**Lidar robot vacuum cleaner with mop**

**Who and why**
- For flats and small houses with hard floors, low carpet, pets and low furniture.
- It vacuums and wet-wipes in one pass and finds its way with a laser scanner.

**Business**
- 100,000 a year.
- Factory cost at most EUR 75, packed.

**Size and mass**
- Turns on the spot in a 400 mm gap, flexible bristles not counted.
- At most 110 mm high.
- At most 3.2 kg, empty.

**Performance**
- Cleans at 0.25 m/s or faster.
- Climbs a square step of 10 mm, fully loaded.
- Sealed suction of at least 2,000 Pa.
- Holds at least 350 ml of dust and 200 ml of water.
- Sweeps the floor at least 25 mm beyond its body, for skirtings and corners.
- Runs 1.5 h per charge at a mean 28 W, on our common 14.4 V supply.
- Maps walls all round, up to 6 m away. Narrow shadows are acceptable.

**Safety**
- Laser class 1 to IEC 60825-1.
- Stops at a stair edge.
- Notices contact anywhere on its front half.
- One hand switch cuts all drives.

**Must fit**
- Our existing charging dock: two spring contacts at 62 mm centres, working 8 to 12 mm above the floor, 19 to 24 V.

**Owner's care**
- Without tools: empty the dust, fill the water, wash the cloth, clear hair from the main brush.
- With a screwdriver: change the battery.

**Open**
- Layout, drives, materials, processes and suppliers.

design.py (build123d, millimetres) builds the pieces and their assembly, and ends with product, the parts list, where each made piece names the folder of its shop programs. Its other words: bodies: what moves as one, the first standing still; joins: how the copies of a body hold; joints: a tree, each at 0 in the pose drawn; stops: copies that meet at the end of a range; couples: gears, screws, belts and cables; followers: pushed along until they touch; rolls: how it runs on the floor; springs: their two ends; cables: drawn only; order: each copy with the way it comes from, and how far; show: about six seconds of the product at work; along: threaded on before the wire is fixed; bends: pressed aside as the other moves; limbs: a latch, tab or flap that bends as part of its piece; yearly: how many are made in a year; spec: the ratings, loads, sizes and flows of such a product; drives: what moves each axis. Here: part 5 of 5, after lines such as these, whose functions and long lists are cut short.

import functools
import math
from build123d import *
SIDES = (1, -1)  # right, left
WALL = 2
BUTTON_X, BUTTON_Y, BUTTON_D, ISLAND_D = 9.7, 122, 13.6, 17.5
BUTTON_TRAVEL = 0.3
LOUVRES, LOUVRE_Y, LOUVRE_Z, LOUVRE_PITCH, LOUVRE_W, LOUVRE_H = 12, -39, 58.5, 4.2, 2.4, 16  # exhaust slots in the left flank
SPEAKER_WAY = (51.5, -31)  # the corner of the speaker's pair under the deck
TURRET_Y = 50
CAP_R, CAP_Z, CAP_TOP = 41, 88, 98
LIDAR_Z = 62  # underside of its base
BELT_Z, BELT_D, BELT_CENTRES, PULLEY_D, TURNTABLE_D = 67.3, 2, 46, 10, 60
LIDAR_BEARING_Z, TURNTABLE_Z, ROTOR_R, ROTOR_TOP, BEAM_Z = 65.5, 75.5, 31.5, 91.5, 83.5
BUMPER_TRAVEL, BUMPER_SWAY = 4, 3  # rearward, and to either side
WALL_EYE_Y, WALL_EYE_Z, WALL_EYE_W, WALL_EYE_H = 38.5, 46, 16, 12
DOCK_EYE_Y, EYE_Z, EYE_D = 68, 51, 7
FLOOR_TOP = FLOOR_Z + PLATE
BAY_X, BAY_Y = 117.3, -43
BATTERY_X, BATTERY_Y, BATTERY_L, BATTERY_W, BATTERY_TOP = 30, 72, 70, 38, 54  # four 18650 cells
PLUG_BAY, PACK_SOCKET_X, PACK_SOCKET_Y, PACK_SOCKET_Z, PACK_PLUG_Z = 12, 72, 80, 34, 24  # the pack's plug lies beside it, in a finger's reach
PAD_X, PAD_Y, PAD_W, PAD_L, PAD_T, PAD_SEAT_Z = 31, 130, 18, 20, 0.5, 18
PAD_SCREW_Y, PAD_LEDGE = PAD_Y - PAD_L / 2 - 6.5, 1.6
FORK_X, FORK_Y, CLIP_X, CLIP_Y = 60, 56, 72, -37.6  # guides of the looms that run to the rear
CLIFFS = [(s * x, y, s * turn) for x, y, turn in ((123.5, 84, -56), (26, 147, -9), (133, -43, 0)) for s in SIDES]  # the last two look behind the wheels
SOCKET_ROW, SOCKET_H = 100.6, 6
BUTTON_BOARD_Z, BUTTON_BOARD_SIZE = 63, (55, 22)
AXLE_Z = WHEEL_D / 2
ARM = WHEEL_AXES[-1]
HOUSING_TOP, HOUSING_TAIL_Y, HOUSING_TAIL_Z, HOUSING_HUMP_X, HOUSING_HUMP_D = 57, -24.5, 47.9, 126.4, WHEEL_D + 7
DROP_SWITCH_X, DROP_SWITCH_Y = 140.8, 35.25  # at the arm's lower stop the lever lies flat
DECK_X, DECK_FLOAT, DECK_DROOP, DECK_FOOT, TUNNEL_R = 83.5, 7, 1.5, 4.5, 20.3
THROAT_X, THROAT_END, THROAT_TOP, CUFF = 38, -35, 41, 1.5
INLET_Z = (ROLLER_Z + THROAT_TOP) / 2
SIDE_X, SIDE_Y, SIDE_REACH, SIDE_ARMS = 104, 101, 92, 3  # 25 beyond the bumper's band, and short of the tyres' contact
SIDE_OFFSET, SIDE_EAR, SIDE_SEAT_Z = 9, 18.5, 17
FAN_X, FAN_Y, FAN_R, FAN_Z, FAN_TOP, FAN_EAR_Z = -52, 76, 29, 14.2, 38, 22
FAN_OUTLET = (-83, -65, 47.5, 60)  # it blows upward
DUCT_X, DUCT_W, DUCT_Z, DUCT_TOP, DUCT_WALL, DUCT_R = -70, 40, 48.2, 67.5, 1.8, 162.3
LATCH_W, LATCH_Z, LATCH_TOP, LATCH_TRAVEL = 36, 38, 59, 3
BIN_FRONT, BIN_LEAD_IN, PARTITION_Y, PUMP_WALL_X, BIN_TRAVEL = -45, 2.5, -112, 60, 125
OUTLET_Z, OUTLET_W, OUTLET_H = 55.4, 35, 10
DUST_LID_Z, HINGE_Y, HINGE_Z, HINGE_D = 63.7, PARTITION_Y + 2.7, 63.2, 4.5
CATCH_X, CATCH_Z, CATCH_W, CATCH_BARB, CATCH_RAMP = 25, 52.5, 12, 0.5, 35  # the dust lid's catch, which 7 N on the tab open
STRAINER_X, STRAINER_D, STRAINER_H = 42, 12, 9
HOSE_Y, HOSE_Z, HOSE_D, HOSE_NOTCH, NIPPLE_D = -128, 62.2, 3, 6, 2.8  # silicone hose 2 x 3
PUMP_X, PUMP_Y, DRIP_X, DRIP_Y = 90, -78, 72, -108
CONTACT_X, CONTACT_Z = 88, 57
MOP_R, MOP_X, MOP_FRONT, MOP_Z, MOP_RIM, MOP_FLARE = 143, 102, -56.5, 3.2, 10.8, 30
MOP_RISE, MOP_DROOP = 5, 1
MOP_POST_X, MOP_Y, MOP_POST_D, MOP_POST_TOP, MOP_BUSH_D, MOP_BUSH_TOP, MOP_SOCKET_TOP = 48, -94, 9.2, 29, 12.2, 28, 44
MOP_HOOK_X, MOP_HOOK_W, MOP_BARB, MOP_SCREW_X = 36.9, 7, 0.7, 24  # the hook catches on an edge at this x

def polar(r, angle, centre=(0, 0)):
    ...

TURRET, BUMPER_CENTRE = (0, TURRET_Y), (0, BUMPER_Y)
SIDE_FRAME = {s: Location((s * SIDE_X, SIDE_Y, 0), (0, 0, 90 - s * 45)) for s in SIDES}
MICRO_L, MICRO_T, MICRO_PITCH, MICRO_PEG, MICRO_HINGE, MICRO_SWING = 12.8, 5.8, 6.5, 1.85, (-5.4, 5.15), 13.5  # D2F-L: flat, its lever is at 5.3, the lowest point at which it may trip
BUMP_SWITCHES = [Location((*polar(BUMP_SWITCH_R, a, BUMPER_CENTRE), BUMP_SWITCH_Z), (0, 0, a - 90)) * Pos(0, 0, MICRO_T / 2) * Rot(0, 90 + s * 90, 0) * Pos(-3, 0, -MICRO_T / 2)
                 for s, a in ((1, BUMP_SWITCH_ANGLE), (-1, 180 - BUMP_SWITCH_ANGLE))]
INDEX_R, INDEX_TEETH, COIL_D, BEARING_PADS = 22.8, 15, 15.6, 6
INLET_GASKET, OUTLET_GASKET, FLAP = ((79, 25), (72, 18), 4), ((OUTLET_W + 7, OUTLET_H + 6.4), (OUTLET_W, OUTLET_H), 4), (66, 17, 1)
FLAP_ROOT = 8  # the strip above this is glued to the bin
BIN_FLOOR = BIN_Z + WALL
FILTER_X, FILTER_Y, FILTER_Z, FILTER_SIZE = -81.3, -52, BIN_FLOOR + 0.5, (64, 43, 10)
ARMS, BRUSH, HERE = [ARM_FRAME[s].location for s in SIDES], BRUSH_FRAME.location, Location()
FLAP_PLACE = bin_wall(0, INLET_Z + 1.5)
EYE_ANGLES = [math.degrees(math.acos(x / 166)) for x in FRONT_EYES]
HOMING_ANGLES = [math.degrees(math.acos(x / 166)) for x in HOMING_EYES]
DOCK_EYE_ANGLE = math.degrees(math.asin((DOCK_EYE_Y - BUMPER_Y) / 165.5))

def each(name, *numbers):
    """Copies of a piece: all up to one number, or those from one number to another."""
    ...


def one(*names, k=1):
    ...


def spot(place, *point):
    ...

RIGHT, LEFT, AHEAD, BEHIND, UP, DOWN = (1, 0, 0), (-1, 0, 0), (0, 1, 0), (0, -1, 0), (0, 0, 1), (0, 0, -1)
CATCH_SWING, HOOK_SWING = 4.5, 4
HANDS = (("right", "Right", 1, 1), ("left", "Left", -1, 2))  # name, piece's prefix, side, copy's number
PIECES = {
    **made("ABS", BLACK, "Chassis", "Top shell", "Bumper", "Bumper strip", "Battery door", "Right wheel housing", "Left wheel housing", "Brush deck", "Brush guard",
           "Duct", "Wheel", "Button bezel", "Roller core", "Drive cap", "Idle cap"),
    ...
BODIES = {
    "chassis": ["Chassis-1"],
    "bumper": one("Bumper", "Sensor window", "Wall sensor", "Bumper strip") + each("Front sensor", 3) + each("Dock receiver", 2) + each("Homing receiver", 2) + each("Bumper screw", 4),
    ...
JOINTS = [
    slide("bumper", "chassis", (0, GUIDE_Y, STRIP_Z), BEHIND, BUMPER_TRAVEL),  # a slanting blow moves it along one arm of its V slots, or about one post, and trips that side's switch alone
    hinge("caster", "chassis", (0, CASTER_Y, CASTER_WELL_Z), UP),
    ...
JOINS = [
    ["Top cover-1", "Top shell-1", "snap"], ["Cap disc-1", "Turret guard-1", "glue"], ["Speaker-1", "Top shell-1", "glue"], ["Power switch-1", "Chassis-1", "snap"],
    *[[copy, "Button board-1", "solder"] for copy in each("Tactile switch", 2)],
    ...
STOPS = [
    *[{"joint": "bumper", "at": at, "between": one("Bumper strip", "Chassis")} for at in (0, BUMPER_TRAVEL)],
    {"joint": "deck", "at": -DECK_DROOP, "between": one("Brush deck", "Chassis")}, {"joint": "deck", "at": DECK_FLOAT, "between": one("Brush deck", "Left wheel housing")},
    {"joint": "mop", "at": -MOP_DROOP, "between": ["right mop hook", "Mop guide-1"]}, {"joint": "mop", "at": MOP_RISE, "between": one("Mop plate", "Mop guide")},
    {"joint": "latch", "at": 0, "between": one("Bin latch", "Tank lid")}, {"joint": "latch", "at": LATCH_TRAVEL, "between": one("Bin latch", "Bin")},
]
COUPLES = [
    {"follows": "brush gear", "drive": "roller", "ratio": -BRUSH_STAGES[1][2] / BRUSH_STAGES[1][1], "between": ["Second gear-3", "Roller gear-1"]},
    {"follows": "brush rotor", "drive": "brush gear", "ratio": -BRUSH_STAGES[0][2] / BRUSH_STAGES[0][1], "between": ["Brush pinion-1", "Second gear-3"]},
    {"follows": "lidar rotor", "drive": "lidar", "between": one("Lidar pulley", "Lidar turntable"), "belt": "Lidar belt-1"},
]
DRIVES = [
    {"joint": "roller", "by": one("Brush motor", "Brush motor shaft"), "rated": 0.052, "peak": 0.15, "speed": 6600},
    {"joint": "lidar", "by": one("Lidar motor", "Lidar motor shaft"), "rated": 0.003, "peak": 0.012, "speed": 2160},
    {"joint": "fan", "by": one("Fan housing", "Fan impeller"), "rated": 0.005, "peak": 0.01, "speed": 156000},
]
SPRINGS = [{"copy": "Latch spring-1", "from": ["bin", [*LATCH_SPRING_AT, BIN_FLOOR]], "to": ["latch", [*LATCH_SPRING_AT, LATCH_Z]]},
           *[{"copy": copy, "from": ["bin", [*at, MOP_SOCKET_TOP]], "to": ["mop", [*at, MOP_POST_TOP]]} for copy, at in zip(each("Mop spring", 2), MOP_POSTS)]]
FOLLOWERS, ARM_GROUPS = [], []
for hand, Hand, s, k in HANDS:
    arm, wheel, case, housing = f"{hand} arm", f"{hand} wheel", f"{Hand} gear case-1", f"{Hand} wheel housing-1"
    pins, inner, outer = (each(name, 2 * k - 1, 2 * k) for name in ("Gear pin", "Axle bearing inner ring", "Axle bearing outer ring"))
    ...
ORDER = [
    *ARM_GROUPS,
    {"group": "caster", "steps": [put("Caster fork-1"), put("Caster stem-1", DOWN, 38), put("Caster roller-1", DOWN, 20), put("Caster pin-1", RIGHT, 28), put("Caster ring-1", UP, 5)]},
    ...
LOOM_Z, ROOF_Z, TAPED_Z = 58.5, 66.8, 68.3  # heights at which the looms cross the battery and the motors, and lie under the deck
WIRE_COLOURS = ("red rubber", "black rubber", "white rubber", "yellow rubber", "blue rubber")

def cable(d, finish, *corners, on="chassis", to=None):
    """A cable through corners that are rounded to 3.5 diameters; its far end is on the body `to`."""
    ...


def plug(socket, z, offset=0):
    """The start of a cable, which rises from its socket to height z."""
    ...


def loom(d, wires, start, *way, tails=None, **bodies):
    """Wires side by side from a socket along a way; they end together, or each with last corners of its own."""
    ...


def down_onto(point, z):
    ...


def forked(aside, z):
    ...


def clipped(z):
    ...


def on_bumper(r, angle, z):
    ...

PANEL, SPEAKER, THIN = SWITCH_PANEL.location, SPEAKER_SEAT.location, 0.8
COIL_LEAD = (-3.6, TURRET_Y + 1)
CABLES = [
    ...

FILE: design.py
    *[cable(1.5, WIRE_COLOURS[k], (BATTERY_X + BATTERY_L / 2, y, 33), (PACK_SOCKET_X, y, 33), (PACK_SOCKET_X, y, z), *down_onto((PACK_SOCKET_X, PACK_SOCKET_Y + 4 * n, PACK_PLUG_Z), z))
      for k, n in enumerate((-1, 1, 0)) for y, z in [(BATTERY_Y - 10 - 1.8 * n, 16 - 1.8 * n)]],  # the pack's own lead
    *loom(1.2, 4, plug("fan", 58), *down_onto((FAN_X + 24, FAN_Y + 12, FAN_TOP), 56)),
    *loom(1.3, 2, plug("roller", LOOM_Z), (12, 84, LOOM_Z), (33, 34, LOOM_Z + 1), tails=[down_onto(spot(BRUSH, s * 9.1, 0, -42), 61) for s in SIDES], to="deck"),
    *loom(THIN, 5, plug("bay", 59), (30, 90, 59), (33, 68, 59), *forked(0, 60), (74, 26, ROOF_Z), (74, -20, ROOF_Z), (CONTACT_X, -30, CONTACT_Z + 2), (CONTACT_X, BAY_Y + 5.4, CONTACT_Z + 2)),
    *loom(1, 2, plug("speaker", TAPED_Z), (SPEAKER_WAY[0], 84, TAPED_Z), (*SPEAKER_WAY, TAPED_Z), (135, SPEAKER_WAY[1], TAPED_Z), tails=[(spot(SPEAKER, s * 1.3, 9, -12), spot(SPEAKER, s * 1.3, 9, -3.9)) for s in SIDES]),
    *loom(1, 2, plug("rocker", ROOF_Z - 2), (36, 80, ROOF_Z - 2), *forked(0, ROOF_Z - 2), *clipped(ROOF_Z - 2), (138, CLIP_Y, ROOF_Z - 5), (140, -62, 50),
          tails=[down_onto(spot(PANEL, 0, 5.4, -14.5), 46), down_onto(spot(PANEL, 1.9, 0, -14.5), 46)]),
    *loom(1, 2, plug("lidar", 56, -4), (-20, 76, 56), (-18, 30, 56), tails=[((s * 8, 22, 48.6), (s * 8, TURRET_Y - BELT_CENTRES + 1.3, 48.6)) for s in SIDES]),
    *loom(THIN, 3, plug("lidar", 56.5), (-16, 76, 56.5), (*COIL_LEAD, 56.5), (*COIL_LEAD, LIDAR_Z + 2 * WALL)),
    *loom(THIN, 3, plug("lidar", 56.5, 4), (0, TURRET_Y + INDEX_R, 56.5), (0, TURRET_Y + INDEX_R, LIDAR_Z - 1)),
    *[cable(THIN, WIRE_COLOURS[k], (*at, TURNTABLE_Z - WALL), (*at, TURNTABLE_Z), on="lidar") for k in range(3) for at in [polar(2.4, 60 + 30 * k, TURRET)]],
    *loom(THIN, 4, plug("buttons", 66), (0, SOCKET_ROW + 3, 66), (0, BUTTON_Y - BUTTON_BOARD_SIZE[1] / 2 + 1, 66)),
    # the rear stair sensors: the right one's loom lies beside the rocker's, the left one's passes under the duct and behind the wheel's well
    *loom(THIN, 3, plug("rear cliff", 62.2, 1.4), (-3.1, 92, 62.2), (36, 92, 62.2), (FORK_X + 2.3, 72, 65.2), (FORK_X + 2.3, -31.8, 65.2), (116, -31.8, 65.2), (CLIFFS[4][0], -33, 54),
          *down_onto((*CLIFFS[4][:2], FLOOR_TOP + 10), 54)),
    *loom(THIN, 3, plug("rear cliff", 53.4, -1.4), (-5.9, 96.5, 53.4), (-97, 96.5, 53.4), (-97, 30, 46), (-97, -38.4, 46), (CLIFFS[5][0], -38.4, 46),
          *down_onto((*CLIFFS[5][:2], FLOOR_TOP + 10), 46)),
    *loom(1.2, 2, plug("dock", 56.5), (54, 145, 56.5), (54, 145, 36), (36, 128, 37),
          tails=[down_onto((PAD_X + 6.5, PAD_SCREW_Y - 1, PAD_SEAT_Z + PAD_T), 28), ((24, 105, 41), (-12, 105, 41), *down_onto((-PAD_X - 6.5, PAD_SCREW_Y - 1, PAD_SEAT_Z + PAD_T), 41))]),
    *loom(THIN, 3, plug("left bumper", 56, 2), (-38, 157, 52), (0, 157, EYE_Z), on_bumper(162.4, 90, EYE_Z), to="bumper"),
    *loom(THIN, 3, plug("right bumper", 56, -2), (62, 143, 56), *[on_bumper(158.5, a, z) for a, z in ((54, 53), (42, 53), (30, 59), (20, 59))], *down_onto((157.5, WALL_EYE_Y, WALL_EYE_Z + 8), 59), to="bumper"),
    *[cable(1, WIRE_COLOURS[k], (CONTACT_X + s * 4, BIN_FRONT - 4, CONTACT_Z), *down_onto((PUMP_X + s * 3, PUMP_Y + 20, BIN_FLOOR + 21.5), CONTACT_Z), on="bin") for k, s in enumerate(SIDES)],
    # silicone hoses, from the strainer on the tank's floor to the pump and on to the drip nipple
    cable(HOSE_D, "clear", (PUMP_X + 4, PUMP_Y - 31, BIN_FLOOR + 15), (PUMP_X + 4, -122, BIN_FLOOR + 15), (84, HOSE_Y, HOSE_Z), *down_onto((STRAINER_X, HOSE_Y, BIN_FLOOR + STRAINER_H), HOSE_Z), on="bin"),
    cable(HOSE_D, "clear", (PUMP_X - 4, PUMP_Y - 31, BIN_FLOOR + 15), (PUMP_X - 4, -121, BIN_FLOOR + 15), (PUMP_X - 2, -121, 58), (DRIP_X + 2, DRIP_Y + 8, 58), (DRIP_X, DRIP_Y, 38), (DRIP_X, DRIP_Y, BIN_FLOOR + 7), on="bin"),
]
for hand, _, s, k in HANDS:
    side, bump = SIDE_FRAME[s], BUMP_SWITCHES[k - 1]
    facing = lambda angle: 90 + s * (angle - 90)
    CABLES += [
        *loom(1, 5, plug(f"{hand} wheel", 60, -2 * s), (s * 89, 86, 60), (s * 89.3, ARM, 60), tails=[down_onto((s * 89.3, ARM + 1.2 * n, AXLE_Z + 10), 52) for n in (2, 1, 0, -1, -2)], to=f"{hand} arm"),
        *loom(1, 2, plug(f"{hand} wheel", 65, 5 * s), (s * 110, 82, 65), (s * DROP_SWITCH_X, 66, 66), (s * DROP_SWITCH_X, 38, 66),
              tails=[down_onto((s * (DROP_SWITCH_X - x), DROP_SWITCH_Y - 4, HOUSING_TOP + 3.5), 66) for x in (0, 5.08)]),
        *loom(1.2, 2, plug(f"{hand} side brush", 57), tails=[down_onto(spot(side, -SIDE_OFFSET, t * s * 8, 46), 57) for t in SIDES]),
        *loom(1, 2, plug(f"{hand} bump", 65), (s * 60, 117, 65), (s * 84, 108, 65), tails=[(spot(bump, x, -12, MICRO_T / 2), spot(bump, x, -5, MICRO_T / 2)) for x in (0, 5.08)]),
        *loom(THIN, 3, plug(f"{hand} cliff", 56, -1.4 * s), (s * 64, 137, 56), (s * 64, 137, 31), *down_onto((s * CLIFFS[2][0], CLIFFS[2][1], FLOOR_TOP + 10), 31)),
        *loom(THIN, 3, plug(f"{hand} cliff", 56, 1.4 * s), (s * 71.4, 118.6, 56), (s * 100, 108, 54), *down_onto((s * CLIFFS[0][0], CLIFFS[0][1], FLOOR_TOP + 10), 54)),
        *loom(THIN, 3, plug(f"{hand} bumper", 56), on_bumper(151, facing(EYE_ANGLES[2]), EYE_Z), on_bumper(162.4, facing(EYE_ANGLES[2]), EYE_Z), to="bumper"),
        *loom(THIN, 3, plug(f"{hand} bumper", 57.5, 2 * s), (s * 63, 141, 57.5), *[on_bumper(156.5, facing(a), z) for a, z in ((54, 55.5), (42, 55.5), (31, 60.5))],
              *down_onto(on_bumper(164, facing(DOCK_EYE_ANGLE), EYE_Z + 5), 60.5), to="bumper"),
        *loom(THIN, 3, plug(f"{hand} bumper", 62.5, -3.5 * s), (s * 42, 155, 62.5), *down_onto(on_bumper(159, HOMING_ANGLES[k - 1], EYE_Z + 5), 62.5), to="bumper"),
    ]
CLEANING = {"lidar": 1440, "roller": -2160, "fan": 3600, "right side brush": 720, "left side brush": -720}

product = {
    "name": "Lidar robot vacuum cleaner and mop",
    "yearly": 100000,
    "pieces": PIECES,
    "bodies": BODIES,
    "joins": JOINS,
    "joints": JOINTS,
    "stops": STOPS,
    "couples": COUPLES,
    "followers": FOLLOWERS,
    "drives": DRIVES,
    "springs": SPRINGS,
    "bends": [["Leaf spring-1", "Bumper-1"], ["Inlet sleeve-1", "Brush deck-1"], *[[tuft, f"Tyre-{1 + k // SIDE_ARMS}"] for k, tuft in enumerate(each("Side brush tuft", 2 * SIDE_ARMS))],
              *[[tuft, piece] for tuft in each("Side brush tuft", 2 * SIDE_ARMS) for piece in one("Brush guard") + each("Roller blade", 2) + each("Bristle strip", 2)]],  # the bristles' tips flick past these on each turn
    "limbs": [{"name": "inlet flap", "of": "Inlet flap-1", "box": [[-FLAP[0], -FLAP[1], -1], [FLAP[0], FLAP_ROOT, 2]], "at": spot(FLAP_PLACE, 0, FLAP_ROOT, FLAP[2] / 2), "axis": list(LEFT), "range": [0, 60]},
              {"name": "lid catch", "of": "Dust lid-1", "box": [[CATCH_X - CATCH_W, BIN_FRONT - 1, CATCH_Z - 4], [CATCH_X + CATCH_W, BIN_FRONT + 2, DUST_LID_Z - 0.1]],
               "at": [CATCH_X, BIN_FRONT + 0.7, DUST_LID_Z], "axis": list(RIGHT), "range": [0, CATCH_SWING]},
              *[{"name": f"{hand} mop hook", "of": "Mop plate-1", "box": [[s * MOP_HOOK_X - 2.5, MOP_Y - MOP_HOOK_W, MOP_Z + WALL + 0.1], [s * MOP_HOOK_X + 2.5, MOP_Y + MOP_HOOK_W, MOP_POST_TOP]],
                 "at": [s * (MOP_HOOK_X - 1.1), MOP_Y, MOP_Z + WALL], "axis": [0, -s, 0], "range": [0, HOOK_SWING]} for hand, _, s, _ in HANDS]],
    "rolls": {"along": list(AHEAD), "wheels": [["right wheel", "Tyre-1"], ["left wheel", "Tyre-2"], ["caster roller", "Caster roller-1"]]},
    "cables": CABLES,
    "order": ORDER,
    "show": [
        {"move": {"right button": BUTTON_TRAVEL}, "seconds": 0.3},
        {"move": {"right button": 0, "lidar": 360}, "seconds": 0.5},
        {"move": {"roll": 300, **CLEANING}, "seconds": 2.4, "steady": True},
        {"move": {"bumper": BUMPER_TRAVEL, "deck": DECK_FLOAT, "mop": MOP_RISE}, "seconds": 0.3},
        {"move": {"bumper": 0, "deck": 0, "mop": 0, "roll": 150, "caster": 180, **{joint: 1.5 * turn for joint, turn in CLEANING.items()}}, "seconds": 1.2, "steady": True},
        {"move": {"latch": LATCH_TRAVEL}, "seconds": 0.3},
        {"move": {"bin": BIN_TRAVEL}, "seconds": 0.9},
        {"move": {"lid catch": CATCH_SWING}, "seconds": 0.2},
        {"move": {"dust lid": 80}, "seconds": 0.6},
    ],
    "spec": {"size": [None, None, CAP_TOP], "grams": 2800, "volts": 14.4, "watts": 28, "run_hours": 1.5,
             "flows": [{"of": "air", "in": [0, THROAT_END + 10, INLET_Z], "out": [FILTER_X, FILTER_Y - 25, INLET_Z], "open": {"inlet flap": 60}, "bore": 8},  # up to the filter
                       {"of": "air", "in": [DUCT_X, FILTER_Y + 2.5, OUTLET_Z], "out": [FAN_X, FAN_Y, DUCT_Z], "bore": 8},  # from the filter to the fan
                       {"of": "air", "in": [sum(FAN_OUTLET[:2]) / 2, sum(FAN_OUTLET[2:]) / 2, DUCT_Z], "out": [-138, LOUVRE_Y, LOUVRE_Z], "bore": 8}]},  # from the fan to the muffler
}
